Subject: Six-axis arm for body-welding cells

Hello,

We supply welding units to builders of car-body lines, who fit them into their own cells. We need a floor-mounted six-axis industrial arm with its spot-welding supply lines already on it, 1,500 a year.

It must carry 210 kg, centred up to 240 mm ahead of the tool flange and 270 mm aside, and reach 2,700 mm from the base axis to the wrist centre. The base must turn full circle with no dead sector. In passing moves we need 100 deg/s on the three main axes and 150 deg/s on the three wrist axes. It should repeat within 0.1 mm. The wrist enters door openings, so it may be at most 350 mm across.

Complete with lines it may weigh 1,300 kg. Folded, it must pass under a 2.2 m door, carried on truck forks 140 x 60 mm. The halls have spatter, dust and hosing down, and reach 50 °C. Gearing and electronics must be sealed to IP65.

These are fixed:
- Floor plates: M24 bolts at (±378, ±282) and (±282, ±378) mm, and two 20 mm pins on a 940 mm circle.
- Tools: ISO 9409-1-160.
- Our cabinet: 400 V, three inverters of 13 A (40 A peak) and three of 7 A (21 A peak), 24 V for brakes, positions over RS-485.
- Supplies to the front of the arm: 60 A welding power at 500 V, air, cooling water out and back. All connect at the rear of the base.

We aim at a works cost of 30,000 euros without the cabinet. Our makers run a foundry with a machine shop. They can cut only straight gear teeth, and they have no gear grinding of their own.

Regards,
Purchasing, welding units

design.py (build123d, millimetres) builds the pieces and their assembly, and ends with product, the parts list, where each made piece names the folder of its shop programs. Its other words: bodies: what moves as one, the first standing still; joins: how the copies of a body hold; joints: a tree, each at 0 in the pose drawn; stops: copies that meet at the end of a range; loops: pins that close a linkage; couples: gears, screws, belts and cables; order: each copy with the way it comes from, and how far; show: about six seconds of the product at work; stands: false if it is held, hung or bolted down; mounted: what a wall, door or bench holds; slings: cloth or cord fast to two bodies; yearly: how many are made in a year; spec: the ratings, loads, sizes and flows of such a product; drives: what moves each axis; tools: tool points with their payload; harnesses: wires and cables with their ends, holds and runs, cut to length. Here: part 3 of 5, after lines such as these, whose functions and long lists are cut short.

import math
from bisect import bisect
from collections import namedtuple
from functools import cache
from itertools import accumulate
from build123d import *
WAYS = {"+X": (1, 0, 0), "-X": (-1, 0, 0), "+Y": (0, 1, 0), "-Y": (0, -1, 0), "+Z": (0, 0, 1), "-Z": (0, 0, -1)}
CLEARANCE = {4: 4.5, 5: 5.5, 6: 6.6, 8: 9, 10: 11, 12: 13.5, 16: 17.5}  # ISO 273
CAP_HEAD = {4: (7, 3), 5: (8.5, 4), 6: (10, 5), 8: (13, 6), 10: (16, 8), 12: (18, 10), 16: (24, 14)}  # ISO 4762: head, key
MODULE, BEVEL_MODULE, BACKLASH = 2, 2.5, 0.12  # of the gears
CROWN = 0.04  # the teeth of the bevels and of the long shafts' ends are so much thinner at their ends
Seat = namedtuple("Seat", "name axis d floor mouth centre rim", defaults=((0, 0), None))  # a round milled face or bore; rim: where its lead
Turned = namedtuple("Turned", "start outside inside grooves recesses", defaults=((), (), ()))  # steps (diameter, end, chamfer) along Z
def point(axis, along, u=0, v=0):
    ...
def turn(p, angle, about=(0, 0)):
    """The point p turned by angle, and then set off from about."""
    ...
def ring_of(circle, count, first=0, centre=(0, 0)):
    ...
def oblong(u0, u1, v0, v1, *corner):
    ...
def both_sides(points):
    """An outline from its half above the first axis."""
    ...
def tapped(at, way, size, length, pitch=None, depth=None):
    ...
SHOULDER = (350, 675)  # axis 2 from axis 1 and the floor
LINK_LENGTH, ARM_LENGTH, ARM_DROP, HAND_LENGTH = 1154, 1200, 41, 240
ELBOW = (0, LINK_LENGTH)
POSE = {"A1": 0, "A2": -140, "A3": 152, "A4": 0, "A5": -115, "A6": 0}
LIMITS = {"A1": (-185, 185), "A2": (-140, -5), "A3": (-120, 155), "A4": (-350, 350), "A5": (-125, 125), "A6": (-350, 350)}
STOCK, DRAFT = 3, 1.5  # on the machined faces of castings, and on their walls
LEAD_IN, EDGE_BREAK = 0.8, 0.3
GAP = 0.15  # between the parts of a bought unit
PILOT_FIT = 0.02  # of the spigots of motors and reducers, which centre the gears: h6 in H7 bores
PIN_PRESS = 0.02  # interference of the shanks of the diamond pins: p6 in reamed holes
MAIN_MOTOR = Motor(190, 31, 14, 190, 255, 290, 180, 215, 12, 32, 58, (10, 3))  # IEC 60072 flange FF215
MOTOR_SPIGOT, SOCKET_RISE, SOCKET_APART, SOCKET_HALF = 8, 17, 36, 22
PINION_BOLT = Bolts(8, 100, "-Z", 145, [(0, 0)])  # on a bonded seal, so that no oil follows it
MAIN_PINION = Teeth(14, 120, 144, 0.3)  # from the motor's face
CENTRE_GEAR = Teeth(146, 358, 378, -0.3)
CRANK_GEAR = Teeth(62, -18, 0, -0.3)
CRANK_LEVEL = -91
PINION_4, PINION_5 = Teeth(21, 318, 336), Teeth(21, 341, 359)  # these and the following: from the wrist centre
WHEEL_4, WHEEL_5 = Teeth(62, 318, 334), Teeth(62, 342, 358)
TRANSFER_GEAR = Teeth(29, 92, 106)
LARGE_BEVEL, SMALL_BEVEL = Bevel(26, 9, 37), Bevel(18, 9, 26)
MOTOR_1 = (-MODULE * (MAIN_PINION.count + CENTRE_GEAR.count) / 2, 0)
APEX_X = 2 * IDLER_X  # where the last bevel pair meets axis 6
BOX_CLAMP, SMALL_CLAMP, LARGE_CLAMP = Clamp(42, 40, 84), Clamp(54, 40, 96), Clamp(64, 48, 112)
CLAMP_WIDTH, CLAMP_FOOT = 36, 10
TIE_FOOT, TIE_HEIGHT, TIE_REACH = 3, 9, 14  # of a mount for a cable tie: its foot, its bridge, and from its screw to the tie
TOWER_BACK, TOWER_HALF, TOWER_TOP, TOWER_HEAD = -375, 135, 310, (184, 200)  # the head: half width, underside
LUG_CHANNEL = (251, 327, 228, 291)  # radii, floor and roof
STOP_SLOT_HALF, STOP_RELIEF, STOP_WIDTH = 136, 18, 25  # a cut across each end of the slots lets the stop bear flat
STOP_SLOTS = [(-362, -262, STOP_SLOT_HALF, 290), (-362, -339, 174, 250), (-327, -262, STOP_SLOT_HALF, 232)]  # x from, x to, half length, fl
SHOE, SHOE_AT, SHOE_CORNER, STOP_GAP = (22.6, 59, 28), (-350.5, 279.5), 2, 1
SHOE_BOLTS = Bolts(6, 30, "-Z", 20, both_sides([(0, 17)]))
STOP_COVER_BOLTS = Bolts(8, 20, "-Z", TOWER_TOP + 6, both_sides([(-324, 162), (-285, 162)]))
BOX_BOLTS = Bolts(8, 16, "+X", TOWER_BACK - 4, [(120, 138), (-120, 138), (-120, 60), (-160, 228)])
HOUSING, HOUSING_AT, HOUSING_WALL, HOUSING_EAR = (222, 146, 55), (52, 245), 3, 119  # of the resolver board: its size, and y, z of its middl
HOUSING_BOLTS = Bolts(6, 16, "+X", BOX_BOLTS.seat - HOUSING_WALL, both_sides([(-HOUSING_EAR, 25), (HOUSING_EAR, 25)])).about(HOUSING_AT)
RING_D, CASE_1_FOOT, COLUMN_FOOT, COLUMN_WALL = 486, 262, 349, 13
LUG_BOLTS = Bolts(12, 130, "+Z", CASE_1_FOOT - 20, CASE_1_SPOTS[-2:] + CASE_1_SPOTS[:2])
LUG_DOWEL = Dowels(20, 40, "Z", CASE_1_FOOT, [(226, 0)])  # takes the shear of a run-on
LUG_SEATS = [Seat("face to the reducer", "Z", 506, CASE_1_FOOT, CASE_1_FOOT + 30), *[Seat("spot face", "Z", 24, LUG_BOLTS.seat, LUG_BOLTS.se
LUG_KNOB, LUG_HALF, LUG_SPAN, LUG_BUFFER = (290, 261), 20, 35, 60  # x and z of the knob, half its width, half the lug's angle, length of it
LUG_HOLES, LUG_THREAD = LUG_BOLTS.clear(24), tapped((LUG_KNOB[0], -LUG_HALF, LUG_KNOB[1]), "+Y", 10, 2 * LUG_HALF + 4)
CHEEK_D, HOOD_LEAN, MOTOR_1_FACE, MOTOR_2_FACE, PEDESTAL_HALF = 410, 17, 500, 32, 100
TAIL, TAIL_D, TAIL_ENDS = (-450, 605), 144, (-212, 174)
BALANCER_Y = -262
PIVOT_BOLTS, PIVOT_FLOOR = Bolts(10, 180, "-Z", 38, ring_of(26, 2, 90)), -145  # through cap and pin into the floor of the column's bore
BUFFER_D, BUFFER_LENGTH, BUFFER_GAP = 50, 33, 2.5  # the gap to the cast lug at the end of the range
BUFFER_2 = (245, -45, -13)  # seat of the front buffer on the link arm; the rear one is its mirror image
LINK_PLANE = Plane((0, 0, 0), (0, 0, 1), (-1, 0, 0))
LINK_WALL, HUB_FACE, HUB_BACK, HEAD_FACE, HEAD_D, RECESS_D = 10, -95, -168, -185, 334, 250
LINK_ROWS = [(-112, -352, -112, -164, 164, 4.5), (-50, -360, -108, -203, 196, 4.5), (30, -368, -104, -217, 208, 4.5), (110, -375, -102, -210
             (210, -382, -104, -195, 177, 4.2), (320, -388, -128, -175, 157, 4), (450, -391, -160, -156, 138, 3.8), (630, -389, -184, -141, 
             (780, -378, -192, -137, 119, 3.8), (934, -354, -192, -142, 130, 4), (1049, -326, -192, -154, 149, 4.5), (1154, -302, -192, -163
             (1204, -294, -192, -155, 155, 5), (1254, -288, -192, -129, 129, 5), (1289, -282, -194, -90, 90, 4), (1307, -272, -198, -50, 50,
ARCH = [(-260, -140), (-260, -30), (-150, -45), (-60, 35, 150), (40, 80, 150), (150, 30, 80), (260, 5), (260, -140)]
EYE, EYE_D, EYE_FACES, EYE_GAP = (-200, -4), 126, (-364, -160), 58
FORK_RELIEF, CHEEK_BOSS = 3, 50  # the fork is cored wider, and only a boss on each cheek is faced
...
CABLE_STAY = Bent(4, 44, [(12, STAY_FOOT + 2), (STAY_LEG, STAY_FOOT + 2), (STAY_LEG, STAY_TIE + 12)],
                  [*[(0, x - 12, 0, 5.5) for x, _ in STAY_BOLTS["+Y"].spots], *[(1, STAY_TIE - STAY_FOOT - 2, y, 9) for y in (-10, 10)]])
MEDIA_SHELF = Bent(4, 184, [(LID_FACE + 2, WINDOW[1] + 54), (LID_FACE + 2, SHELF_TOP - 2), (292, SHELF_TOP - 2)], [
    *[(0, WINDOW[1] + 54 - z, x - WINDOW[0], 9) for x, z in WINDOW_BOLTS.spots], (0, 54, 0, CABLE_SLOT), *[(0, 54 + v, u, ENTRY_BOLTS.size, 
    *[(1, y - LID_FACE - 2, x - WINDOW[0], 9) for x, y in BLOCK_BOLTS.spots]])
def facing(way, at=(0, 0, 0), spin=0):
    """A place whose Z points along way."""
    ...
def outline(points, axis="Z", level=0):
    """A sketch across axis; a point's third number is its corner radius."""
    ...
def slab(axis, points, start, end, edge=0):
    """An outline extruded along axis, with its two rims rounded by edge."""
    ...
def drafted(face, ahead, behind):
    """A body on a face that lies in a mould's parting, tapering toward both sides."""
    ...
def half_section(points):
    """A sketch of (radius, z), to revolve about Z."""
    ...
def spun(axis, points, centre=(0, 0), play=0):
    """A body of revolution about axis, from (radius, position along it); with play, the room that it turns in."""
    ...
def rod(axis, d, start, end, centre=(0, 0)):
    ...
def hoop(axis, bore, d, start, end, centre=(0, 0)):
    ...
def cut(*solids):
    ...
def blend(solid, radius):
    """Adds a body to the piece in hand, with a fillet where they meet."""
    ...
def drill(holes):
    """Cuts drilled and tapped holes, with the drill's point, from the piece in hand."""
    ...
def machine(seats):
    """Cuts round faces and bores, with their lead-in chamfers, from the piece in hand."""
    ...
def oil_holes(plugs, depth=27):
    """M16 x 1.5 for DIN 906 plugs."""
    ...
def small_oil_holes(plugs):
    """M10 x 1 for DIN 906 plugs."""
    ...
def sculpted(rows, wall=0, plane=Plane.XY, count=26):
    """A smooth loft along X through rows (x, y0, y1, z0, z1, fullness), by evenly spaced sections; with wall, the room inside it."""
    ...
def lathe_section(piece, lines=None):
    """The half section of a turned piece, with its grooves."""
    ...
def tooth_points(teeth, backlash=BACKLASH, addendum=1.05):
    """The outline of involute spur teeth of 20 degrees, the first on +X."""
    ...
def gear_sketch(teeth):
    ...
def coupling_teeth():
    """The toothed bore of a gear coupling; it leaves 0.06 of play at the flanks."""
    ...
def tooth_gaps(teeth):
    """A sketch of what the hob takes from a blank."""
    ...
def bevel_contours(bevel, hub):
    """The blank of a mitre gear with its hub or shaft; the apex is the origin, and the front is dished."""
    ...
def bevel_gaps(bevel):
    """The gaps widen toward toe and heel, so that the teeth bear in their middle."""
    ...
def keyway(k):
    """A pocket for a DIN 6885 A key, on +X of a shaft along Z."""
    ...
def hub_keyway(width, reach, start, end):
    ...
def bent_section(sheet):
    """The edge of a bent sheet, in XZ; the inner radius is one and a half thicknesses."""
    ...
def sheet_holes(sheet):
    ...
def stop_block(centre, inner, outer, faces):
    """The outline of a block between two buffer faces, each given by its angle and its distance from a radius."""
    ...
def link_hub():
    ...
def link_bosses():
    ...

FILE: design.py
@cache
def link_skin():
    reach = BUFFER_LENGTH + BUFFER_GAP
    stop = stop_block(ELBOW, 184, 242, [(BUFFER_3_ANGLES[0] + 90 - LIMITS["A3"][1], -reach), (BUFFER_3_ANGLES[1] + 90 - LIMITS["A3"][0], reach)])
    with BuildPart() as part:
        add(sculpted(LINK_ROWS, plane=LINK_PLANE, count=44))
        cut(slab("Y", ARCH, -420, -160) & slab("X", [(-160, -150), (-160, -110), (-250, 20), (-250, 120), (-430, 120), (-430, -150)], -300, 300))
        blend(link_hub(), 8)
        add(spun("Y", [(0, HEAD_FACE + STOCK), (HEAD_D / 2, HEAD_FACE + STOCK), (HEAD_D / 2, -232, 6), (0, -232)], ELBOW))
        add(spun("Y", [(0, EYE_FACES[0]), (EYE_D / 2, EYE_FACES[0], 14), (EYE_D / 2, EYE_FACES[1], 14), (0, EYE_FACES[1])], EYE))
        for side in (1, -1):
            add(slab("Y", [(side * x, *rest) for x, *rest in BUFFER_HORN], -150, BUFFER_2[1] + 27) - rod("Y", CHEEK_D + 8, HUB_FACE + 2, 0))
        blend(slab("Y", stop, -215, BUFFER_3[1] + 24), 5)
        blend(slab("Y", [(-150, 85), (-262, 165, 36), (-222, 222, 36), (-130, 200)], -178, -152, 5), 8)
        add(slab("Y", [turn(p, -45) for p in both_sides([(190, 36), (234, 12, 10)])], HUB_BACK, -140))
        add(slab("Y", [turn(p, 90, ELBOW) for p in both_sides([(155, 34), (194, 13, 12)])], -222, -194))
        add(link_bosses())
        for mount in LINK_MOUNTS:
            blend(slab("Y", mount.pad(), mount.face, mount.face + 30), 3)
    return part.part


@cache
def link_rooms():
    with BuildPart() as room:
        add(sculpted(LINK_ROWS[:12], LINK_WALL, LINK_PLANE, 28))
        add(slab("Y", oblong(-150, 150, -130, -60), -340, -120))
        cut(rod("Y", CHEEK_D - 4, HUB_BACK, 0) + slab("Y", oblong(-260, 260, 0, 130), HUB_BACK, 0))
        cut(rod("Y", EYE_D - 6, -400, 0, EYE), rod("Y", HEAD_D - 8, CARRIER_3_BOLTS.seat - 6, 0, ELBOW))
        cut(slab("Y", oblong(-300, 300, LINK_LENGTH - 85, 1400), -400, 0), slab("Y", MOUTH_MOUNT.pad(), -400, MOUTH_MOUNT.face))
        cut(*link_bosses())
    recess = spun("Y", [(0, CARRIER_3_BOLTS.seat - STOCK), (RECESS_D / 2, CARRIER_3_BOLTS.seat - STOCK, 5), (RECESS_D / 2 + 6, -400), (0, -400)], ELBOW)
    d, middle, floor = CABLE_EXIT
    recess += rod("Y", d, -400, floor, middle)
    gears = spun("Y", [(0, -60), (168, -60), (168, HUB_BACK + 15, 10), (0, HUB_BACK + 15)])
    cheeks = [BALANCER_Y + side * (EYE_GAP / 2 + FORK_RELIEF) for side in (-1, 1)]
    fork = slab("Y", [turn(p, 0, EYE) for p in [(-90, -90), (90, -90), (90, -25), (56, -25, 8), (56, 10, 40), (25, 60, 40), (-20, 130), (-90, 130)]], *cheeks)
    fork += rod("Y", EYE_D + 4, *cheeks, EYE)
    fork -= [rod("Y", CHEEK_BOSS, y - FORK_RELIEF - STOCK, y + FORK_RELIEF + STOCK, EYE) for y in cheeks]
    return [room.part, recess, gears, fork, rod("Y", 34, -190, -140, LIFTING_EYE)]


def make_link_arm():
    with BuildPart() as part:
        add(link_skin())
        for room in link_rooms():
            cut(room)
        machine(LINK_SEATS)
        drill(LINK_HOLES + oil_holes(LINK_PLUGS))
    return part.part


def arm_pads():
    return [*[slab("Z", oblong(x - 23, x + 23, -58, 58, 10), floor, PAD_TOP) for x, floor in zip(TOP_PADS, (130, 104))],
            slab("Z", oblong(DRESS_PAD[0] - 46, DRESS_PAD[0] + 46, -41, 41, 12), 75, DRESS_PAD[1]), slab("Y", SIDE_OUTLINE, 96, WINDOW_FACE + STOCK)]


@cache
def arm_skin():
    low, high = BUFFER_3_ANGLES
    lug = [turn((184, 0), low), turn((242, 0), low), turn((252, 0, 150), (low + high) / 2), turn((242, 0), high), turn((184, 0), high), turn((188, 0, 150), (low + high) / 2)]
    with BuildPart() as part:
        add(sculpted(ARM_ROWS, plane=Plane.XZ))
        add(sculpted(FLANK_ROWS, plane=Plane.XZ, count=10) & drafted(outline(CREASE, "Y"), 140, 140))
        blend(spun("Y", ARM_DRUM), 8)
        add(slab("Y", lug, BUFFER_3[1] - 24, -60))
        add(slab("Y", [turn(p, 90) for p in both_sides([(160, 28), (190, 11, 9)])], GAUGE_3.notch[1], GAUGE_3.notch[1] + 18))
        blend(arm_pads(), 5)
        add(drafted(outline(FLANK_TIE.pad(), "Y", FLANK_TIE.face - 22), 22, 0))
    return part.part


@cache
def arm_rooms():
    with BuildPart() as room:
        add(sculpted(ARM_ROWS, ARM_WALL, Plane.XZ, 20))
        cut(rod("X", 600, ARM_BACK - 20, ARM_BACK + 22), rod("X", 600, ARM_FRONT - FRONT_RING, ARM_FRONT + 20))
        cut(spun("Y", [(0, -200), (168, -200), (168, -40, 20), (46, -40), (38, SEAL_3_FLOOR + 8), (0, SEAL_3_FLOOR + 8)]), spun("Y", [(0, 200), (146, 200), (146, 26, 14), (0, 26)]))
        cut(*arm_pads()[2:])
        add([rod("X", DRIVE_TUBE.outside[0][0] + 12, 330, 540, centre) for centre in REAR_MOTORS])
        add(rod("X", FRONT_BORE, ARM_FRONT - FRONT_RING - 5, ARM_FRONT + 20, ARM_AXIS))
    reducer = spun("Y", [(0, -180), (145, -180), (145, -111), (149, -111), (149, -54, 8), (44, -54), (40, -59), (0, -59)])
    motor = spun("Y", [(0, MOTOR_3_FACE + STOCK), (134, MOTOR_3_FACE + STOCK, 2), (138, 180), (0, 180)])
    return [room.part, reducer, motor, *[slab("Y", opening, 60, 180) for opening in SIDE_OPENINGS]]


def make_forearm():
    with BuildPart() as part:
        add(arm_skin())
        for room in arm_rooms():
            cut(room)
        machine(ARM_SEATS)
        drill(ARM_HOLES + oil_holes(ARM_PLUGS, 28) + small_oil_holes(ARM_DRAIN))
    return part.part


@cache
def root_skin():
    r = ROOT_SPIGOT / 2 + STOCK
    return spun("X", [(0, MOTOR_6_FACE - STOCK), (r, MOTOR_6_FACE - STOCK), (r, ROOT_BACK - STOCK), (124, ROOT_BACK - STOCK), (120.5, ROOT_FRONT + STOCK), (0, ROOT_FRONT + STOCK)])


@cache
def root_rooms():
    bosses = [slab("X", [(-30, s * 120), (-30, s * 53, 28), (30, s * 53, 28), (30, s * 120)], -430, -369) for s in (1, -1)]
    return [spun("X", [(0, -414), (97, -414, 8), (97, -270), (0, -270)]) - bosses]


def make_wrist_root():
    with BuildPart() as part:
        add(root_skin())
        cut(*root_rooms())
        cut(hoop("X", ROOT_SPIGOT, 260, ROOT_BACK - 20, ROOT_BACK))
        machine(ROOT_SEATS)
        cut(*[rod("X", ROOT_GROOVE.d, ROOT_GROOVE.start, ROOT_GROOVE.start + ROOT_GROOVE.width, c) for c in PINION_AXES])
        drill(ROOT_HOLES + oil_holes(ROOT_PLUGS, 30))
    return part.part


@cache
def body_skin():
    right, left = HEAD_SIDES[0] - STOCK, HEAD_SIDES[1] + STOCK
    with BuildPart() as part:
        add(spun("X", NECK))
        blend(spun("Y", [(0, right), (WRIST_HEAD_D / 2, right, 14), (WRIST_HEAD_D / 2, left + 6), (0, left + 6)]), 12)
    return part.part


@cache
def body_rooms():
    return [spun("X", [(0, -280), (34.5, -280), (34.5, -204), (39, -198), (38, -96), (34.5, -90), (34.5, -66), (36.6, -63), (36.6, 0), (0, 0)]), spun("Y", [(0, -37), (39, -37, 6), (39, 90), (0, 90)])]


def make_wrist_body():
    with BuildPart() as part:
        add(body_skin())
        cut(*body_rooms())
        cut(hoop("X", 140, 220, CARRIER_4_BOLTS.seat, CARRIER_4_BOLTS.seat + 6))
        machine(BODY_SEATS)
        drill(BODY_HOLES + small_oil_holes(BODY_PLUGS))
    return part.part


def oval(level, inset=0):
    """The outline of the wrist cover, across Y."""
    middle = (OVAL[0][0] + OVAL[-1][0]) / 2
    length, height = OVAL[-1][0] - middle, max(z for _, z in OVAL)
    return Face(Wire([Edge.make_spline([Vector(middle + (x - middle) * (1 - inset / length), level, z * (1 - inset / height)) for x, z in both_sides(OVAL)], periodic=True)]))


@cache
def swivel_skin():
    with BuildPart() as part:
        add(spun("X", SWIVEL_NOSE))
        blend(sculpted(FORK_ROWS, count=12), 5)
        blend(spun("Y", [(0, FORK_LEFT[0]), (DRUM_D / 2, FORK_LEFT[0], 8), (DRUM_D / 2, FORK_LEFT[1] + STOCK), (0, FORK_LEFT[1] + STOCK)]), 8)
        extrude(oval(FORK_RIGHT[1], -3), FORK_RIGHT[1] - FORK_RIGHT[0] + STOCK, dir=WAYS["-Y"])
        add(spun("Y", [(0, -70), (50, -70), (42, -30, 60), (42, 80), (0, 80)], (APEX_X + 1, 0)))
        add(slab("Y", both_sides([(-105, 30), (GAUGE_5.seat[0] - 12, 11, 9)]), GAUGE_5.seat[1] - GAUGE_5.wall, GAUGE_5.seat[1]))
    return part.part


@cache
def swivel_rooms():
    return [spun("X", [(0, 87), (22, 87), (33, 104), (33, 220), (0, 220)])]


def gear_pocket():
    width, floor = GEAR_POCKET
    return slab("Y", oblong(0, APEX_X, -width / 2, width / 2), floor, FORK_RIGHT[0] - 8)


def make_swivel_housing():
    with BuildPart() as part:
        add(swivel_skin())
        cut(*swivel_rooms())
        machine(SWIVEL_SEATS)
        cut(gear_pocket())
        drill([*SWIVEL_HOLES, *small_oil_holes(SWIVEL_PLUGS), NOSE_MARK])
    return part.part


@cache
def lug_skin():
    plan = [*[turn((206, 0), LUG_SPAN * k / 3) for k in range(3)], turn((206, 0, 6), LUG_SPAN), turn((248, 0, 12), LUG_SPAN), turn((252, 0, 100), 20), (262, 40, 20), (LUG_KNOB[0], 12)]
    half = LUG_HALF + STOCK
    with BuildPart() as part:
        add(drafted(outline(both_sides(plan), "Z", LUG_KNOB[1]), CASE_1_FOOT + STOCK - LUG_KNOB[1], LUG_KNOB[1] - LUG_BOLTS.seat + 2))
        add(spun("Y", [(0, -half - 2), (25, -half, 2), (25, half, 2), (0, half + 2)], LUG_KNOB))
    return part.part


def lug_cheeks():
    """What is milled from each side of the knob, for a buffer."""
    return [slab("Z", oblong(LUG_KNOB[0] - 36, LUG_KNOB[0] + 50, *sorted((side * LUG_HALF, side * (LUG_HALF + 22))), 10.5), LUG_KNOB[1] - 26, LUG_KNOB[1] + 26) for side in (1, -1)]


def make_stop_lug():
    with BuildPart() as part:
        add(lug_skin())
        machine(LUG_SEATS)
        cut(*lug_cheeks())
        drill([*LUG_HOLES, LUG_THREAD, *LUG_DOWEL.holes("-")])
    return part.part


def cover_skin(stock=0):
    with BuildPart() as part:
        loft([oval(FORK_RIGHT[0] + stock, -stock / 30), oval(COVER_BOLTS.seat + 2, 0.2), oval(FORK_RIGHT[0] - 12, 6), oval(FORK_RIGHT[0] - 15, 18)], ruled=True)
    return part.part


def cover_room():
    with BuildPart() as room:
        loft([outline(oblong(-r - 6, APEX_X + r - 8, -r, r, r - 1), "Y", FORK_RIGHT[0] + y) for r, y in ((37, 6), (34, -6))])
    return room.part


def make_wrist_cover():
    with BuildPart() as part:
        add(cover_skin())
        cut(cover_room())
        machine(COVER_SEATS)
        drill(COVER_BOLTS.clear(10))
    return part.part


# ================================================================ turned pieces, gears and shafts
def plain_turned(piece, holes=(), keyways=()):
    """A turned piece with its drilled holes and the pockets for its keys."""
    with BuildPart() as part:
        revolve(lathe_section(piece), Axis.Z)
        if holes:
            drill(holes)
        for k in keyways:
            cut(keyway(k))
    return part.part


def spur_gear(blank, teeth, hub_key=None, keyways=()):
    with BuildPart() as part:
        revolve(lathe_section(blank), Axis.Z)
        extrude(tooth_gaps(teeth), teeth.end - teeth.start, dir=WAYS["+Z"], mode=Mode.SUBTRACT)
        if hub_key:
            cut(hub_keyway(*hub_key))
        for k in keyways:
            cut(keyway(k))
    return part.part


def counterbores(bolts, face):
    return [Seat("counterbore", bolts.way[1], CAP_HEAD[bolts.size][0] + 1, bolts.seat, face, spot) for spot in bolts.spots]


def make_input_pinion():
    return spur_gear(INPUT_PINION, MAIN_PINION, PINION_HUB_KEY)


def make_cable_tube():
    return plain_turned(CABLE_TUBE)


def make_tube_liner():
    return plain_turned(TUBE_LINER)


def make_drive_tube():
    return plain_turned(DRIVE_TUBE)


def make_shaft_end():
    _, start, end, *_ = SHAFT_TEETH
    with BuildPart() as part:
        revolve(lathe_section(SHAFT_END), Axis.Z)
        crowned = Solid.make_loft([outline(tooth_points(SHAFT_TEETH, BACKLASH + relief), "Z", z).outer_wire() for z, relief in ((start, CROWN), ((start + end) / 2, 0), (end, CROWN))], ruled=True)
        cut(rod("Z", GEAR_COUPLING.outside[0][0], start, end) - crowned)
    return part.part


def make_gear_coupling():
    with BuildPart() as part:
        revolve(lathe_section(GEAR_COUPLING), Axis.Z)
        extrude(outline(coupling_teeth(), "Z", COUPLING_TEETH.start), COUPLING_TEETH.end - COUPLING_TEETH.start, dir=WAYS["+Z"], mode=Mode.SUBTRACT)
        cut(hub_keyway(*GEAR_COUPLING_KEY))
        drill(COUPLING_HOLES)
    return part.part

def make_coupling():
    with BuildPart() as part:
        revolve(lathe_section(COUPLING), Axis.Z)
        cut(hub_keyway(*COUPLING_KEY))
        drill(COUPLING_HOLES)
    return part.part


def make_pinion_shaft_4():
    return spur_gear(PINION_SHAFTS[PINION_4], PINION_4, keyways=[PINION_KEYWAY])


def make_pinion_shaft_5():
    return spur_gear(PINION_SHAFTS[PINION_5], PINION_5, keyways=[PINION_KEYWAY])


def make_pinion_sleeve():
    return plain_turned(PINION_SLEEVE)


def make_gear_wheel_4():
    return spur_gear(WHEELS[WHEEL_4], WHEEL_4, WHEEL_KEYS[WHEEL_4])


def make_gear_wheel_5():
    return spur_gear(WHEELS[WHEEL_5], WHEEL_5, WHEEL_KEYS[WHEEL_5])


def make_tube_shaft():
    return plain_turned(TUBE_SHAFT, keyways=TUBE_KEYWAYS)


def make_inner_shaft():
    with BuildPart() as part:
        revolve(lathe_section(INNER_SHAFT), Axis.Z)
        cut(keyway(INNER_KEYWAY), hub_keyway(*INNER_HUB_KEY))
    return part.part


def make_inner_sleeve():
    return plain_turned(INNER_SLEEVE)


def make_bevel_shaft():
    with BuildPart() as part:
        revolve(lathe_section(BEVEL_SHAFT, bevel_contours(SMALL_BEVEL, BEVEL_SHAFT)), Axis.Z)
        cut(*bevel_gaps(SMALL_BEVEL))
        cut(keyway(BEVEL_KEYWAY))
    return part.part


def make_bevel_gear():
    with BuildPart() as part:
        revolve(lathe_section(BEVEL_HUB, bevel_contours(LARGE_BEVEL, BEVEL_HUB)), Axis.Z)
        cut(*bevel_gaps(LARGE_BEVEL))
        cut(hub_keyway(*BEVEL_HUB_KEY))
    return part.part


def make_bearing_cartridge():
    with BuildPart() as part:
        revolve(lathe_section(CARTRIDGE), Axis.Z)
        machine(counterbores(CARTRIDGE_HOLES, 87))
        drill(CARTRIDGE_HOLES.clear(29))
    return part.part


def make_cartridge_sleeve():
    return plain_turned(CARTRIDGE_SLEEVE)


def make_transfer_gear():
    return spur_gear(TRANSFER_BLANK, TRANSFER_GEAR, TRANSFER_KEY)


def make_idler_gear():
    return spur_gear(IDLER_BLANK, TRANSFER_GEAR)


def make_idler_pin():
    return plain_turned(IDLER_PIN)


def make_reducer_cap():
    with BuildPart() as part:
        revolve(lathe_section(REDUCER_CAP), Axis.Z)
        machine(counterbores(CAP_HOLES, 161))
        drill(CAP_HOLES.clear(14) + oil_holes(CAP_PLUGS))
    return part.part


def make_tool_flange():
    with BuildPart() as part:
        revolve(lathe_section(TOOL_FLANGE), Axis.Z)
        machine(counterbores(FLANGE_HOLES, HAND_LENGTH + 1))
        drill([*FLANGE_HOLES.clear(22), *TOOL_HOLES, *FLANGE_DOWEL_HOLES, FLANGE_MARK])
    return part.part


# ================================================================ counterbalancer
def make_cylinder_barrel():
    return plain_turned(BARREL, BARREL_HOLES)


def manifold_outline(level):
    w = MANIFOLD_WIDTH / 2
    with BuildSketch(Plane.XY.offset(level)) as sketch:
        RectangleRounded(2 * MANIFOLD_REACH, MANIFOLD_WIDTH, 6)
        Circle(MANIFOLD_D / 2)
        fillet([v for v in sketch.vertices() if abs(math.hypot(v.X, v.Y) - MANIFOLD_D / 2) < 0.1 and abs(abs(v.Y) - w) < 0.1], 14)
    return sketch.sketch.face()


def make_manifold():
    with BuildPart() as part:
        extrude(manifold_outline(MANIFOLD_ENDS[0]), MANIFOLD_ENDS[1] - MANIFOLD_ENDS[0])
        machine(MANIFOLD_SEATS)
        drill(MANIFOLD_PORTS)
        drill(GLAND_BOLTS.tapped(MANIFOLD_ENDS[1]))
    return part.part


def make_gland():
    return plain_turned(GLAND, GLAND_BOLTS.clear(16))


def make_piston():
    return plain_turned(PISTON, PISTON_HOLES)


def make_piston_rod():
    return plain_turned(PISTON_ROD)


def rod_eye_outline(level):
    with BuildSketch(Plane.XY.offset(level)) as sketch:
        Circle(ROD_EYE_D / 2)
        Rectangle(44, ROD_EYE_REACH, align=(Align.CENTER, Align.MAX))
        fillet([v for v in sketch.vertices() if -ROD_EYE_D / 2 < v.Y < -1], 20)
    return sketch.sketch.face()


def make_rod_eye():
    with BuildPart() as part:
        extrude(rod_eye_outline(-ROD_EYE_WIDTH / 2), ROD_EYE_WIDTH)
        machine(ROD_EYE_SEATS)
        drill(ROD_EYE_HOLES)
    return part.part


def make_rear_eye():
    with BuildPart() as part:
        revolve(lathe_section(REAR_EYE), Axis.Z)
        machine(REAR_EYE_SEATS)
        drill(REAR_EYE_HOLES)
    return part.part


def make_pivot_pin():
    return plain_turned(PIVOT_PIN, PIVOT_HOLES)


def make_pivot_cap():
    return plain_turned(PIVOT_CAP, PIVOT_BOLTS.clear(20))


def make_rod_pin():
    return plain_turned(ROD_PIN, ROD_PIN_HOLES)


def make_eye_spacer():
    return plain_turned(EYE_SPACER)


# ================================================================ plates and brackets
def bent_sheet(sheet):
    with BuildPart() as part:
        extrude(bent_section(sheet), sheet.width, dir=WAYS["+Y"])
        cut(*sheet_holes(sheet))
    return part.part


def make_box_tray():
    return bent_sheet(BOX_TRAY)


def make_media_plate():
    return bent_sheet(MEDIA_PLATE)


def make_box_hood():
    return bent_sheet(BOX_HOOD)


def make_splash_guard():
    return bent_sheet(SPLASH_GUARD)


def make_supply_panel():
    with BuildPart() as part:
        with BuildSketch():
            with Locations(PANEL):
                RectangleRounded(2 * PANEL_HALF[0], 2 * PANEL_HALF[1], 4)
            for spots, d in (([*COUPLERS, SPARE_PORTS[1]], 20.5), ([WELD_SOCKET], 50), (WELD_BOLTS.spots, WELD_BOLTS.size), (PANEL_BOLTS.spots, CLEARANCE[4])):
                with Locations(spots):
                    Circle(d / 2, mode=Mode.SUBTRACT)
        extrude(amount=BOX_BACK - PANEL_FACE)
    return part.part


def make_hatch_cover():
    with BuildPart() as part:
        with BuildSketch():
            RectangleRounded(2 * HATCH_HALF[0], 2 * HATCH_HALF[1], 14)
            with Locations([(x - HATCH[0], z - HATCH[1]) for x, z in HATCH_BOLTS.spots]):
                Circle(CLEARANCE[6] / 2, mode=Mode.SUBTRACT)
        extrude(amount=HATCH_BOLTS.seat - LID_FACE)
    return part.part


def holder_blank():
    """Reaches from the wrist root over the case of reducer 4."""
    (x, top, _), back, front = GAUGE_4.seat, HOLDER_DOWELS.spots[0][0] - 6, HOLDER_DOWELS.spots[1][0] + 6
    return slab("Z", [(back, HOLDER_FOOT), (front, HOLDER_FOOT), (front + 2, top - GAUGE_4.wall), (x + 11, top - GAUGE_4.wall), (x + 11, top, 2), (back, top, 2)], -HOLDER_WIDTH / 2, HOLDER_WIDTH / 2)


def make_gauge_holder():
    with BuildPart() as part:
        add(holder_blank())
        drill(HOLDER_HOLES)
    return part.part


def make_side_bracket():
    return bent_sheet(SIDE_BRACKET)


def make_retractor_post():
    return bent_sheet(RETRACTOR_POST)


def make_cable_stay():
    return bent_sheet(CABLE_STAY)


def make_media_shelf():
    return bent_sheet(MEDIA_SHELF)


def make_box_gasket():
    with BuildPart() as part:
        with BuildSketch():
            Rectangle(*GASKET[:2])
            with Locations([(0, y) for _, y in HOOD_BOLTS.spots[:3]]):
                Circle(HOOD_SPACER[1] / 2, mode=Mode.SUBTRACT)
        extrude(amount=GASKET[2])
    return part.part


def make_side_gasket():
    with BuildPart() as part:
        extrude(outline(SIDE_OUTLINE), SIDE_GASKET, dir=WAYS["+Z"])
        cut(*[slab("Z", opening, 0, SIDE_GASKET) for opening in SIDE_OPENINGS])
        for bolts in (WINDOW_BOLTS, HATCH_BOLTS):
            with Locations(bolts.spots):
                Hole(CLEARANCE[bolts.size] / 2)
    return part.part


def make_dress_plate():
    with BuildPart() as part:
        extrude(outline(DRESS_PLATE), PLATE, dir=WAYS["+Z"])
        with Locations(DRESS_BOLTS.at(PLATE)):
            Hole(CLEARANCE[10] / 2)
        with Locations([(*spot, PLATE) for spot in clamp_spots(ARM_MOUNTS)]):
            Hole(4)
    return part.part


def make_stop_cover():
    with BuildPart() as part:
        with BuildSketch():
            with Locations((TOWER_BACK, 0)):
                RectangleRounded(155, 2 * TOWER_HEAD[0], 5, align=(Align.MIN, Align.CENTER))
            Circle(LUG_CHANNEL[0], mode=Mode.SUBTRACT)
            with Locations(STOP_COVER_BOLTS.spots):
                Circle(CLEARANCE[8] / 2, mode=Mode.SUBTRACT)
        extrude(amount=6)
    return part.part


def make_trailing_stop():
    """Reaches over the lip in the tower; the lug pushes it to either end, so that axis 1 has more than a turn."""
    (back, front, _, lip), (_, heel, _, floor), (nose, _, _, tip) = STOP_SLOTS
    back, nose, lip, floor = (v + STOP_GAP for v in (back, nose, lip, floor))
    front, heel, top = (v - STOP_GAP for v in (front, heel, TOWER_TOP))
    with BuildPart() as part:
        extrude(outline([(back, floor, 2), (heel, floor, 2), (heel, lip), (nose, lip), (nose, tip + 4, 2), (front, tip + 4, 2), (front, top, 2), (back, top, 2)], "Z", -STOP_WIDTH / 2), STOP_WIDTH, dir=WAYS["+Z"])
        with Locations(SHOE_BOLTS.about(SHOE_AT).spots):
            Hole(SHOE_BOLTS.size / 2)
    return part.part


def shoe_outline():
    wide, high, _ = SHOE
    return outline(oblong(-wide / 2, wide / 2, -high / 2, high / 2, SHOE_CORNER))


def make_stop_shoe():
    with BuildPart() as part:
        extrude(shoe_outline(), SHOE[2], dir=WAYS["+Z"])
        chamfer(part.edges().group_by(Axis.Z)[-1], LEAD_IN)
        machine(counterbores(SHOE_BOLTS, SHOE[2] + 1))
        drill(SHOE_BOLTS.clear(SHOE[2]))
    return part.part


def make_pin_plate():
    with BuildPart() as part:
        with BuildSketch():
            SlotOverall(84, 36)
            with GridLocations(math.dist(*PIN_PLATE_BOLTS.spots), 0, 2, 1):
                Circle(CLEARANCE[8] / 2, mode=Mode.SUBTRACT)
        extrude(amount=5)
    return part.part


def make_resolver_board():
    with BuildPart() as part:
        with BuildSketch():
            Rectangle(*BOARD_SIZE[:2])
            with Locations(BOARD_HOLES):
                Circle(2.15, mode=Mode.SUBTRACT)
            with Locations([(x, SOCKET_PEGS[1]) for x in (*[x + side * SOCKET_PEGS[0] for x in BOARD_SOCKETS[:6] for side in (1, -1)], BOARD_SOCKETS[6])]):
                Circle(1.5, mode=Mode.SUBTRACT)
        extrude(amount=BOARD_SIZE[2])
    return part.part


# ================================================================ bought units
def rotor_section(m):
    """Shaft, magnet rotor, brake disc and resolver rotor; the flange face is z = 0."""
    r, core, disc = m.shaft / 2, 0.26 * m.side, 0.3 * m.side
    return [(0, m.reach), (r - 1, m.reach), (r, m.reach - 1), (r, 0), (r + 4, 0), (r + 4, -32), (core, -32), (core, 22 - m.stator), (r, 22 - m.stator), (r, -m.stator - 22),
            (disc, -m.stator - 22), (disc, -m.stator - 30), (9, -m.stator - 30), (9, -m.brake - 4), (17, -m.brake - 4), (17, -m.brake - 20), (0, -m.brake - 20)]


def motor_outline(m, inset=0):
    a, b = m.side / 2 - inset, m.side / 2 - m.corner - inset
    return [turn(p, 90 * k) for k in range(4) for p in ((a, -b, 3), (a, b, 3), (b, b, 8))]


def motor_sockets(m):
    """The middle of the power socket and of the resolver socket, and the axis that they lie along."""
    x = m.side / 2 + SOCKET_RISE
    if m is MAIN_MOTOR:
        return [(x, 0, 14 + SOCKET_APART - m.brake), (x, 0, 14 - m.brake)], "Y"
    return [(x, side * SOCKET_APART / 2, 24 - m.brake) for side in (1, -1)], "Z"


def motor_stator(m):
    with BuildPart() as part:
        with BuildSketch():
            Rectangle(m.side, m.side)
            Circle(0.665 * m.side, mode=Mode.INTERSECT)
            with PolarLocations(m.circle / 2, 4, 45):
                Circle(CLEARANCE[m.screw] / 2, mode=Mode.SUBTRACT)
        extrude(amount=-m.flange)
        add(slab("Z", motor_outline(m, 1.5), -m.stator, -m.flange))
        add([slab("Z", motor_outline(m), a, b) for a, b in ((-28, -m.flange), (1.5 - m.stator, -30))])
        add(hoop("Z", m.spigot - 24, m.spigot - PILOT_FIT, 0, MOTOR_SPIGOT))
        cut(ring_groove("Z", m.spigot, MOTOR_SPIGOT / 2), spun("Z", rotor_section(m), play=GAP))
    return part.part


def motor_brake(m):
    sockets, axis = motor_sockets(m)
    with BuildPart() as part:
        add(slab("Z", motor_outline(m, 1.5), -m.brake, -m.stator))
        add(slab("Z", motor_outline(m), 1.5 - m.brake, -m.stator))
        for x, y, z in sockets:
            add(slab("X", oblong(y - 11, y + 11, z - 11, z + 11, 3), x - SOCKET_RISE, x))
            add(Pos(x, y, z) * rod(axis, 25, -SOCKET_HALF, SOCKET_HALF))
        cut(spun("Z", rotor_section(m), play=GAP))
        if m is MAIN_MOTOR:
            drill(STAY_THREADS)
    return part.part


def motor_resolver(m):
    with BuildPart() as part:
        add(slab("Z", motor_outline(m), 12 - m.length, -m.brake))
        add(spun("Z", [(0, -m.length), (0.32 * m.side, -m.length, 3), (0.32 * m.side, -m.brake), (0, -m.brake)]))
        for spot in [turn((m.side / 2 - 9, side * (m.side / 2 - m.corner - 9)), 90 * k) for k in (0, 2) for side in (1, -1)]:  # heads of the tie screws
            add(rod("Z", 8.5, 7 - m.length, 12 - m.length, spot))
            extrude(Pos(*spot) * hexagon(4, 7 - m.length), 3, dir=WAYS["+Z"], mode=Mode.SUBTRACT)
        cut(spun("Z", rotor_section(m), play=GAP))
    return part.part


def motor_rotor(m):
    width, rise = m.key
    with BuildPart() as part:
        revolve(half_section(rotor_section(m)), Axis.Z)
        add(slab("X", oblong(0.02 - width / 2, width / 2 - 0.02, 10, m.reach - 7, width / 2 - 0.1), 0, m.shaft / 2 + rise))
        if m is MAIN_MOTOR:
            drill(PINION_BOLT.tapped(m.reach))
    return part.part


def ring_groove(axis, d, level):
    """For an O-ring of 2.5 cord on a spigot."""
    return hoop(axis, d - 4, d + 2, level - 1.7, level + 1.7)


def reducer_carrier(name):
    unit = REDUCERS[name]
    with BuildPart() as part:
        add(spun(unit.axis, unit.carrier))
        for spot in unit.cranks:
            cut(spun(unit.axis, unit.input, spot, GAP))
        drill(unit.carrier_holes)
        if name in SPIGOT_RINGS:
            cut(ring_groove(unit.axis, *SPIGOT_RINGS[name]))
        if name == "A5":
            cut(hoop("Y", FACE_RING_5 - 3.4, FACE_RING_5 + 3.4, HEAD_SIDES[1] - 1, HEAD_SIDES[1] + 2))
            machine(counterbores(CARRIER_5_BOLTS, 140))
    return part.part


def reducer_case(name):
    unit = REDUCERS[name]
    with BuildPart() as part:
        add(spun(unit.axis, unit.case))
        cut(spun(unit.axis, unit.carrier, play=GAP))
        if unit.ring:
            cut(ring_groove(unit.axis, *unit.ring))
        drill(unit.case_holes)
        if name == "A1":
            cut(rod("Z", 44, 353, 390, MOTOR_1))
            cut(*[Rot(0, 0, 20 * k) * slab("X", oblong(-16, 16, CASE_1_FOOT - 12, 304, 9), 222, 250) for k in range(1, 18)])
        if name == "A2":
            machine(counterbores(CASE_2_BOLTS, 0))
            cut(hoop("Y", 398, 420, CASE_2_BOLTS.seat + 1, CASE_2_BOLTS.seat + 13))
        if name == "A5":
            cut(*[rod("Y", 20, 130, 150, turn(spot, POSE["A5"])) for spot in CARRIER_5_BOLTS.spots], ring_groove("Y", *CAP_RING))
    return part.part


def reducer_input(name):
    """The input side of a reducer, along its own Z."""
    unit = REDUCERS[name]
    with BuildPart() as part:
        if name == "A1":
            revolve(half_section(unit.input), Axis.Z)
            extrude(gear_sketch(CENTRE_GEAR) - Face(Wire.make_circle(60, Plane.XY.offset(CENTRE_GEAR.start))), CENTRE_GEAR.end - CENTRE_GEAR.start, dir=WAYS["+Z"])
        elif name == "A2":
            revolve(half_section(CRANK), Axis.Z)
            extrude(gear_sketch(CRANK_GEAR), CRANK_GEAR.end - CRANK_GEAR.start, dir=WAYS["+Z"])
        elif name == "A4":
            revolve(half_section([(r, -x) for r, x in unit.input]), Axis.Z)
            add(slab("X", oblong(-3.98, 3.98, 319, 333, 3.9), 22, 27))
            cut(hoop("Z", 47, 52, 334, 336.15))
        elif name == "A5":
            revolve(half_section(unit.input), Axis.Z)
            cut(keyway(INPUT_5_KEYWAY))
        else:
            revolve(half_section([(r, x - APEX_X) for r, x in unit.input]), Axis.Z)
            cut(hub_keyway(*TRANSFER_KEY[:2], 29, 107))
    return part.part


def conduit_clamp(clamp):
    """Polyamide clamp for corrugated conduit, which runs along X."""
    r = clamp.bore / 2
    with BuildPart() as part:
        with BuildSketch():
            RectangleRounded(CLAMP_WIDTH, clamp.screws + 22, 8)
            with GridLocations(0, clamp.screws, 1, 2):
                Circle(CLEARANCE[8] / 2, mode=Mode.SUBTRACT)
        extrude(amount=CLAMP_FOOT)
        add(slab("X", oblong(2 - r, r - 2, 2, clamp.height), 2 - CLAMP_WIDTH / 2, CLAMP_WIDTH / 2 - 2))
        add(spun("X", [(0, -CLAMP_WIDTH / 2), (r + 9.5, -CLAMP_WIDTH / 2, 3), (r + 9.5, CLAMP_WIDTH / 2, 3), (0, CLAMP_WIDTH / 2)], (0, clamp.height)))
        add(slab("X", oblong(-9, 9, clamp.height + r, clamp.height + r + 15, 3), -12, 12))
        cut(rod("X", clamp.bore, -CLAMP_WIDTH, CLAMP_WIDTH, (0, clamp.height)))
    return part.part


def tie_mount():
    """The cable lies along X on its bridge, and the tie goes under this."""
    with BuildPart() as part:
        extrude(outline(oblong(-8, TIE_REACH + 8, -8, 8, 2)), TIE_FOOT, dir=WAYS["+Z"])
        add(slab("Z", oblong(TIE_REACH - 8, TIE_REACH + 8, -6, 6), TIE_FOOT, TIE_HEIGHT))
        cut(slab("Y", oblong(TIE_REACH - 4.5, TIE_REACH + 4.5, TIE_FOOT, TIE_HEIGHT - 2.5), -9, 9))
        Hole(CLEARANCE[5] / 2)
    return part.part


def protector():
    """Wear ring that is snapped round the conduit."""
    r = LARGE_CLAMP.bore / 2
    return spun("Z", both_sides([(r, 22), (r + 3, 22), (r + 12, 8, 10)]))


def retractor():
    """Spring return box: the lines enter at its left, turn in the bow and leave in their conduit at the front."""
    (back, front), (x, y) = RETRACTOR_ENDS, RETRACTOR_INLET
    with BuildPart() as part:
        add(slab("Z", [(back + 50, 0), (back + 50, y + 62, 230), (x, y + 62, 10), (x, y - 66, 10), (250, y - 72, 60), (front - 30, 0)], RETRACTOR_FLOOR, RETRACTOR_FLOOR + 100, 8))
        add(slab("X", oblong(-65, 65, RETRACTOR_FLOOR - 4, RETRACTOR_FLOOR + 125, 12), back, front, 4))
        add(slab("X", oblong(-70, 70, RETRACTOR_FLOOR - 12, RETRACTOR_FLOOR + 140, 8), back - 6, back + 45, 4))
        add(spun("X", [(0, front - 5), (46, front - 5), (46, front + 22), (56, front + 45, 4), (38, front + 45), (36, front + 5), (0, front + 5)], (0, RETRACTOR_AXIS)))
        add([rod("X", 20, x - 5, x + 20, (y + v, RETRACTOR_AXIS)) for v in LINES])
        for x0, x1, half in ((back + 45, front + 1, 65), (back - 7, back + 45, 70)):  # the seam of the lid, round the channel and the rear cap
            cut(slab("Z", oblong(x0, x1, -half - 1, half + 1), *RETRACTOR_SEAM) - slab("Z", oblong(back - 4.5, front - 1.5, 1.5 - half, half - 1.5), *RETRACTOR_SEAM))
        add(slab("X", oblong(-22, 22, RETRACTOR_SEAM[0] - 16, RETRACTOR_SEAM[1] + 12, 5), back - 12, back, 1.5))  # its latch
        for spot in RETRACTOR_CAPS:
            add(spun("Z", [(0, RETRACTOR_FLOOR - 4), (14, RETRACTOR_FLOOR - 4, 2), (14, RETRACTOR_FLOOR), (0, RETRACTOR_FLOOR)], spot))
            extrude(Pos(*spot) * hexagon(8, RETRACTOR_FLOOR - 4), 4, dir=WAYS["+Z"], mode=Mode.SUBTRACT)
        drill(RETRACTOR_BOLTS.tapped(RETRACTOR_FLOOR))
    return part.part


def media_block():
    """Four couplings in and four out, joined inside."""
    with BuildPart() as part:
        add(slab("Z", oblong(-76, 76, -32, 32, 6), 0, BLOCK_HEIGHT))
        add([rod("Z", 21, BLOCK_HEIGHT, BLOCK_HEIGHT + 30, (u, v)) for u in LINES for v in (-17, 17)])
        drill(BLOCK_THREADS)
    return part.part


def hexagon(flats, level=0):
    return outline(ring_of(flats / math.cos(math.pi / 6), 6), "Z", level)


def fitting(thread, length, flats, height, section=()):
    """Something screwed into a port: a thread down from z = 0, a hexagon, and a round body above."""
    with BuildPart() as part:
        add(rod("Z", thread, -length, 0))
        extrude(hexagon(flats), height, dir=WAYS["+Z"])
        if section:
            revolve(half_section([(0, height), *section]), Axis.Z)
    return part.part


def accumulator():
    """Two deep-drawn shells with a weld round their middle, and a cap on the gas port."""
    with BuildPart() as part:
        add(fitting(18, 12, 32, 14, [(17, 14), (17, 24), (64, 40, 56), (64, 178, 56), (20, 190), (20, 193), (14, 193), (14, 202, 2), (0, 202)]))
        with Locations((0, 0, 112)):
            Torus(62.5, 3)
    return part.part


def pressure_gauge():
    return fitting(14, 12, 17, 14, [(31.5, 14, 4), (31.5, 40, 1.5), (28, 40), (28, 38), (0, 38)])


def bellows():
    """Clamped to the gland and to the rod, so that it covers the whole stroke."""
    (large, back), (small, front) = CUFFS[0], (CUFFS[1][0], CUFFS[1][1] + BALANCER_LENGTH)
    first, last = back + CUFF_WIDTH + 4, front - 3
    folds = [(25 if k % 2 else 41, first + (last - first) * k / (2 * BELLOWS_FOLDS)) for k in range(2 * BELLOWS_FOLDS + 1)]
    inside = [(large / 2 - 0.2, back), (large / 2 - 0.2, first - 2), *folds, (small / 2 - 0.2, front - 2), (small / 2 - 0.2, front + CUFF_WIDTH)]
    outside = [(large / 2 + CUFF_WALL, back), (large / 2 + CUFF_WALL, first - 4), *[(r + 2.5, z) for r, z in folds], (small / 2 + CUFF_WALL, front), (small / 2 + CUFF_WALL, front + CUFF_WIDTH)]
    with BuildPart() as part:
        revolve(half_section(outside + inside[::-1]), Axis.Z)
    return part.part


def band_clamp(cuff):
    """A steel band with the housing of its worm screw."""
    r, (thickness, width) = cuff[0] / 2 + CUFF_WALL - 0.2, BAND
    with BuildPart() as part:
        revolve(half_section(oblong(r, r + thickness, 0, width)), Axis.Z)
        add(slab("Z", oblong(r + 0.1, r + 7, -9, 9, 2), 0, width))
    return part.part

def gauge_cartridge(pin):
    """Under its cap; a spring holds the pin back until the probe is screwed on."""
    with BuildPart() as part:
        add(fitting(8, 10, 12, 5, [(6, 5), (6, 14), (8, 14), (8, 24, 1), (0, 24)]))
        revolve(half_section([(0, -pin), (2, 3 - pin), (2, -10), (0, -10)]), Axis.Z)
    return part.part


def housing_holes():
    return [*BOARD_BOLTS.tapped(BOARD_AT[2]), *LID_BOLTS.tapped(LID_LEVEL), *[tapped((x, -HOUSING[1] / 2, GLAND_LEVEL), "+Y", 16, 6, 1.5, 6.5) for x in BOARD_SOCKETS]]


def board_housing():
    long, high, _ = HOUSING
    with BuildPart() as part:
        with BuildSketch():
            RectangleRounded(long, high, 6)
            RectangleRounded(2 * HOUSING_EAR + 16, 80, 6)
            with Locations([(y - HOUSING_AT[0], z - HOUSING_AT[1]) for y, z in HOUSING_BOLTS.spots]):
                Circle(CLEARANCE[6] / 2, mode=Mode.SUBTRACT)
        extrude(amount=HOUSING_WALL)
        with BuildSketch():
            RectangleRounded(long, high, 6)
            RectangleRounded(long - 2 * HOUSING_WALL, high - 2 * HOUSING_WALL, 3, mode=Mode.SUBTRACT)
            with Locations(LID_BOLTS.spots):
                Circle(6, mode=Mode.ADD)
        extrude(amount=LID_LEVEL)
        add([rod("Z", 9, 0, BOARD_AT[2], spot) for spot in BOARD_BOLTS.spots])
        add(slab("Z", oblong(10 - long / 2, long / 2 - 10, -high / 2, 6 - high / 2), 0, GLAND_LEVEL + 14))
        drill(housing_holes())
    return part.part


def housing_lid():
    with BuildPart() as part:
        with BuildSketch(Plane.XY.offset(LID_LEVEL)):
            RectangleRounded(*HOUSING[:2], 6)
            with Locations(LID_BOLTS.spots):
                Circle(CLEARANCE[4] / 2, mode=Mode.SUBTRACT)
        extrude(amount=HOUSING[2] - LID_LEVEL)
    return part.part


def cable_gland():
    with BuildPart() as part:
        add(fitting(16, 6, 18, 3, [(7.5, 3), (7.5, 20, 2), (0, 20)]))
        extrude(hexagon(18, 7), 9, dir=WAYS["+Z"])
        cut(rod("Z", 5.6, -6, 20), rod("Z", 10, -6, 8))
    return part.part


def motor_socket():
    """Size 24 B bulkhead housing with its insert and levers; the plate's outside is z = 0."""
    with BuildPart() as part:
        add(slab("Z", oblong(-22, 22, -71, 71, 4), 0, 5))
        add(slab("Z", oblong(-21, 21, -59, 59, 5), 5, 29))
        add(slab("Z", oblong(-17, 17, -54, 54, 4), -22, 0))
        add([slab("Z", oblong(-26, 26, y - 6, y + 6, 3), 12, 27) for y in (-40, 40)])
        cut(slab("Z", oblong(-17, 17, -54, 54, 3), 14, 30), *[rod("Z", 4.5, -1, 6, p) for p in both_sides([(-16, 65), (16, 65)])])
        with Locations((0, 0, 14)), GridLocations(9, 8.5, 3, 12):
            Cylinder(1.25, 10, align=(Align.CENTER, Align.CENTER, Align.MIN))
    return part.part


def weld_socket():
    with BuildPart() as part:
        add(slab("Z", oblong(-36, 36, -36, 36, 6), 0, 5))
        revolve(half_section([(0, -60), (22, -60, 6), (22, 0), (31, 0), (31, 62, 2), (26, 62), (26, 35), (0, 35)]), Axis.Z)
        add([rod("Z", 8, 35, 55, p) for p in ring_of(26, 3, 90)])
        cut(*[rod("Z", 4.5, -1, 6, p) for p in ring_of(80, 4, 45)])
    return part.part


def cable_entry():
    """Two halves that close round two slit inserts, on a gasket of their own."""
    side, thickness = ENTRY_SIZE
    with BuildPart() as part:
        with BuildSketch():
            RectangleRounded(side, side, 5)
        extrude(amount=thickness)
        for y, d in ENTRY_HOLES.values():
            add(slab("Z", oblong(-10, 10, y - 10, y + 10, 2), thickness, thickness + 2))
            cut(rod("Z", d, 0, thickness + 2, (0, y)))
        drill(ENTRY_BOLTS.clear(thickness))
    return part.part


def buffer(length):
    with BuildPart() as part:
        revolve(half_section([(0, -16), (5, -16), (5, 0), (BUFFER_D / 2, 0), (BUFFER_D / 2 - 1, length, 4), (0, length)]), Axis.Z)
    return part.part


def stop_pad():
    d, height = STOP_PAD
    with BuildPart() as part:
        revolve(half_section([(0, 0), (d / 2, 0), (d / 2, height, 2), (0, height)]), Axis.Z)
    return part.part


# ================================================================ standard parts
@cache
def cap_screw(size, length):
    head, key = CAP_HEAD[size]
    with BuildPart() as part:
        revolve(lathe_section(Turned(-length, [(size, 0, 0.6), (head, size, 0)])), Axis.Z)
        chamfer(part.edges().sort_by(Axis.Z)[-1], size / 10)
        extrude(hexagon(key, size), 0.55 * size, dir=WAYS["-Z"], mode=Mode.SUBTRACT)
    return part.part


def grub(size, length, key):
    with BuildPart() as part:
        revolve(lathe_section(Turned(-length, [(size, 0, 0.6)])), Axis.Z)
        extrude(hexagon(key), length / 2, dir=WAYS["-Z"], mode=Mode.SUBTRACT)
    return part.part


def nut(size, flats, height):
    with BuildPart() as part:
        extrude(hexagon(flats), height, dir=WAYS["+Z"])
        Hole(size / 2)
    return part.part


def lock_nut(size, flats, height, overall):
    with BuildPart() as part:
        extrude(hexagon(flats), height, dir=WAYS["+Z"])
        revolve(half_section([(0, height), (0.47 * flats, height), (0.4 * flats, overall), (0, overall)]), Axis.Z)
        Hole(size / 2)
    return part.part


def plain_ring(bore, d, width):
    with BuildPart() as part:
        revolve(half_section(oblong(bore / 2, d / 2, 0, width)), Axis.Z)
    return part.part


def dowel(pins):
    return plain_turned(Turned(0, [(pins.d, pins.length, pins.d / 10)]))


def diamond_pin(pins):
    """Its upper half is round, and is pressed in. The lower half is relieved to two lands, which lie along Y."""
    r, half, land = pins.d / 2, pins.length / 2, pins.d / 5
    with BuildPart() as part:
        revolve(lathe_section(Turned(0, [(pins.d - PILOT_FIT, half, pins.d / 10), (pins.d + PIN_PRESS, pins.length, pins.d / 10)])), Axis.Z)
        for side in (1, -1):
            extrude(outline(both_sides([(side * x, y) for x, y in ((0.75 * r, 0), (land / 2, r), (r + 1, r))])), half, dir=WAYS["+Z"], mode=Mode.SUBTRACT)
    return part.part


def bearing_ring(name, outer, raceway=0):
    """The rolling elements go with the outer ring, a little behind its faces. A ring that floats in its seat is led by the raceway, which is then drawn."""
    bore, d, width = BEARINGS[name]
    race, shoulder = (bore / 2 + share * (d - bore) / 2 for share in (0.32, 0.68))
    track = lambda r: [(r, width / 4), (r - raceway, width / 2), (r, 3 * width / 4)] if raceway else []
    with BuildPart() as part:
        if outer:
            revolve(half_section(oblong(shoulder, d / 2, 0, width)), Axis.Z)
            revolve(half_section([(shoulder, 0.3), (race + 0.05, 0.3), *track(race + 0.05), (race + 0.05, width - 0.3), (shoulder, width - 0.3)]), Axis.Z)
        else:
            revolve(half_section([(bore / 2, 0), (race, 0), *track(race), (race, width), (bore / 2, width)]), Axis.Z)
    return part.part


def step_seal(groove, runs_on):
    """A sliding ring with a narrow edge, on the rubber ring that presses it; drawn free."""
    floor, face = groove.d / 2, runs_on / 2
    level = lambda share: floor + share * (face - floor)
    with BuildPart() as part:
        revolve(half_section([(floor, 1.3), (level(0.2), 0.4), (level(0.95), 0.4), (level(1.13), 1.7), (level(1.13), 2.5), (level(0.95), 3.8), (level(0.2), 3.8), (floor, 2.9)]), Axis.Z)
    return part.part


def guide_strip(groove, runs_on):
    with BuildPart() as part:
        revolve(half_section(oblong(groove.d / 2, runs_on / 2 + math.copysign(0.03, groove.d - runs_on), 0.15, groove.width - 0.15)), Axis.Z, 355)
    return part.part


def back_up_ring(groove, bore):
    """Cut through at one place, so that it opens over the spigot."""
    with BuildPart() as part:
        revolve(half_section(oblong(groove.d / 2, bore / 2, 0, BACK_UP)), Axis.Z, 359.5)
    return part.part


def circlip(bore, d, width):
    with BuildPart() as part:
        revolve(half_section(oblong(bore / 2, d / 2, 0, width)), Axis.Z, 330)
    return part.part


def lip_seal(bore, d, width):
    r = bore / 2
    with BuildPart() as part:
        revolve(half_section([(r + 1, 0), (d / 2, 0), (d / 2, width), (d / 2 - 1.5, width), (d / 2 - 1.5, 1.5), (r + 2.5, 1.5), (r + 2, width - 1), (r + 0.8, width - 1), (r - 0.02, width - 2.5)]), Axis.Z)
    return part.part


def v_ring(shaft):
    """Stretched onto its shaft; the lip lies against the face z = 0."""
    with BuildPart() as part:
        revolve(half_section([(shaft / 2 + r, z) for r, z in [(-1.2, 3), (1, 2.2), (7.5, -0.2), (8, 0.8), (2.5, 3.4), (7, 3.4), (5, 9), (-1.2, 9)]]), Axis.Z)
    return part.part


def o_ring(bore, cord):
    with BuildPart() as part:
        Torus((bore + cord) / 2, cord / 2)
    return part.part


def parallel_key(width, height, length):
    with BuildPart() as part:
        extrude(outline(oblong(-width / 2, width / 2, 0, length, width / 2 - 0.01), "X"), height, dir=WAYS["+X"])
    return part.part


# ================================================================ where the pieces stand
BASE = Rot(0, 0, -90)
COLUMN = BASE * Rot(0, 0, POSE["A1"])
CHEEK = COLUMN * Pos(SHOULDER[0], 0, SHOULDER[1])
LINK = CHEEK * Rot(0, POSE["A2"] + 90, 0)
HEAD = LINK * Pos(0, 0, LINK_LENGTH)
ARM = HEAD * Rot(0, POSE["A3"] - 90, 0)
ROOT = ARM * Pos(ARM_LENGTH, 0, -ARM_DROP)
WRIST = ROOT * Rot(POSE["A4"], 0, 0)
SWIVEL = WRIST * Rot(0, POSE["A5"], 0)
FLANGE = SWIVEL * Rot(POSE["A6"], 0, 0)


def balancer_line(a2):
    """From the rear pivot to the rod eye, as (x, z), at an angle of axis 2."""
    return turn(EYE, -90 - a2, (SHOULDER[0] - TAIL[0], SHOULDER[1] - TAIL[1]))


BALANCER_LENGTH = math.hypot(*balancer_line(POSE["A2"]))
PIVOT = COLUMN * Pos(TAIL[0], BALANCER_Y, TAIL[1])
CYLINDER = PIVOT * Rot(0, math.degrees(math.atan2(*balancer_line(POSE["A2"]))), 0)
ROD = CYLINDER * Pos(0, 0, BALANCER_LENGTH)
FORK = LINK * facing("-Y", (EYE[0], BALANCER_Y, EYE[1]))
BOARD_BOX = BASE * facing("-X", (BOX_BOLTS.seat, *HOUSING_AT), 180)
ENTRY = ARM * facing("+Y", point("Y", WINDOW_BOLTS.seat, *WINDOW))
SHOES = [("trailing stop", BASE * facing(way, point("Y", WAYS[way][1] * STOP_WIDTH / 2, *SHOE_AT))) for way in ("+Y", "-Y")]

# motors: their body, the place of the rotor, and the turn of the housing that brings the sockets to the harness
MOTORS = [("column", COLUMN * facing("-Z", (*MOTOR_1, MOTOR_1_FACE)), 180), ("column", CHEEK * facing("-Y", (0, MOTOR_2_FACE, 0)), 90), ("arm", ARM * facing("-Y", (0, MOTOR_3_FACE, 0)), 90),
          ("arm", ARM * facing("+X", (ARM_BACK, *REAR_MOTORS[0]), -90), 90), ("arm", ARM * facing("+X", (ARM_BACK, *REAR_MOTORS[1]), 90), -90), ("arm", ROOT * facing("+X", (MOTOR_6_FACE, 0, 0)), 0)]
STATORS = [(body, at * Rot(0, 0, spin)) for body, at, spin in MOTORS]
ROTORS = [(f"rotor {k}", at) for k, (_, at, _) in enumerate(MOTORS, 1)]


def crank_spin(angle, pinion_spin=0):
    """The turn of a crank gear that puts it in mesh with the pinion."""
    return angle + 180 + (180 + MAIN_PINION.count * (angle - pinion_spin)) / CRANK_GEAR.count


CRANKS_2 = [(f"crank 2{k}", CHEEK * facing("+Y", point("Y", CRANK_LEVEL, *p), -crank_spin(a))) for k, a, p in zip("abc", CRANK_ANGLES, CRANK_SPOTS)]
CRANKS_3 = [(f"crank 3{k}", HEAD * facing("-Y", point("Y", CRANK_LEVEL, *p), crank_spin(a, 90 - POSE["A3"]))) for k, a, p in zip("abc", CRANK_ANGLES, CRANK_SPOTS)]
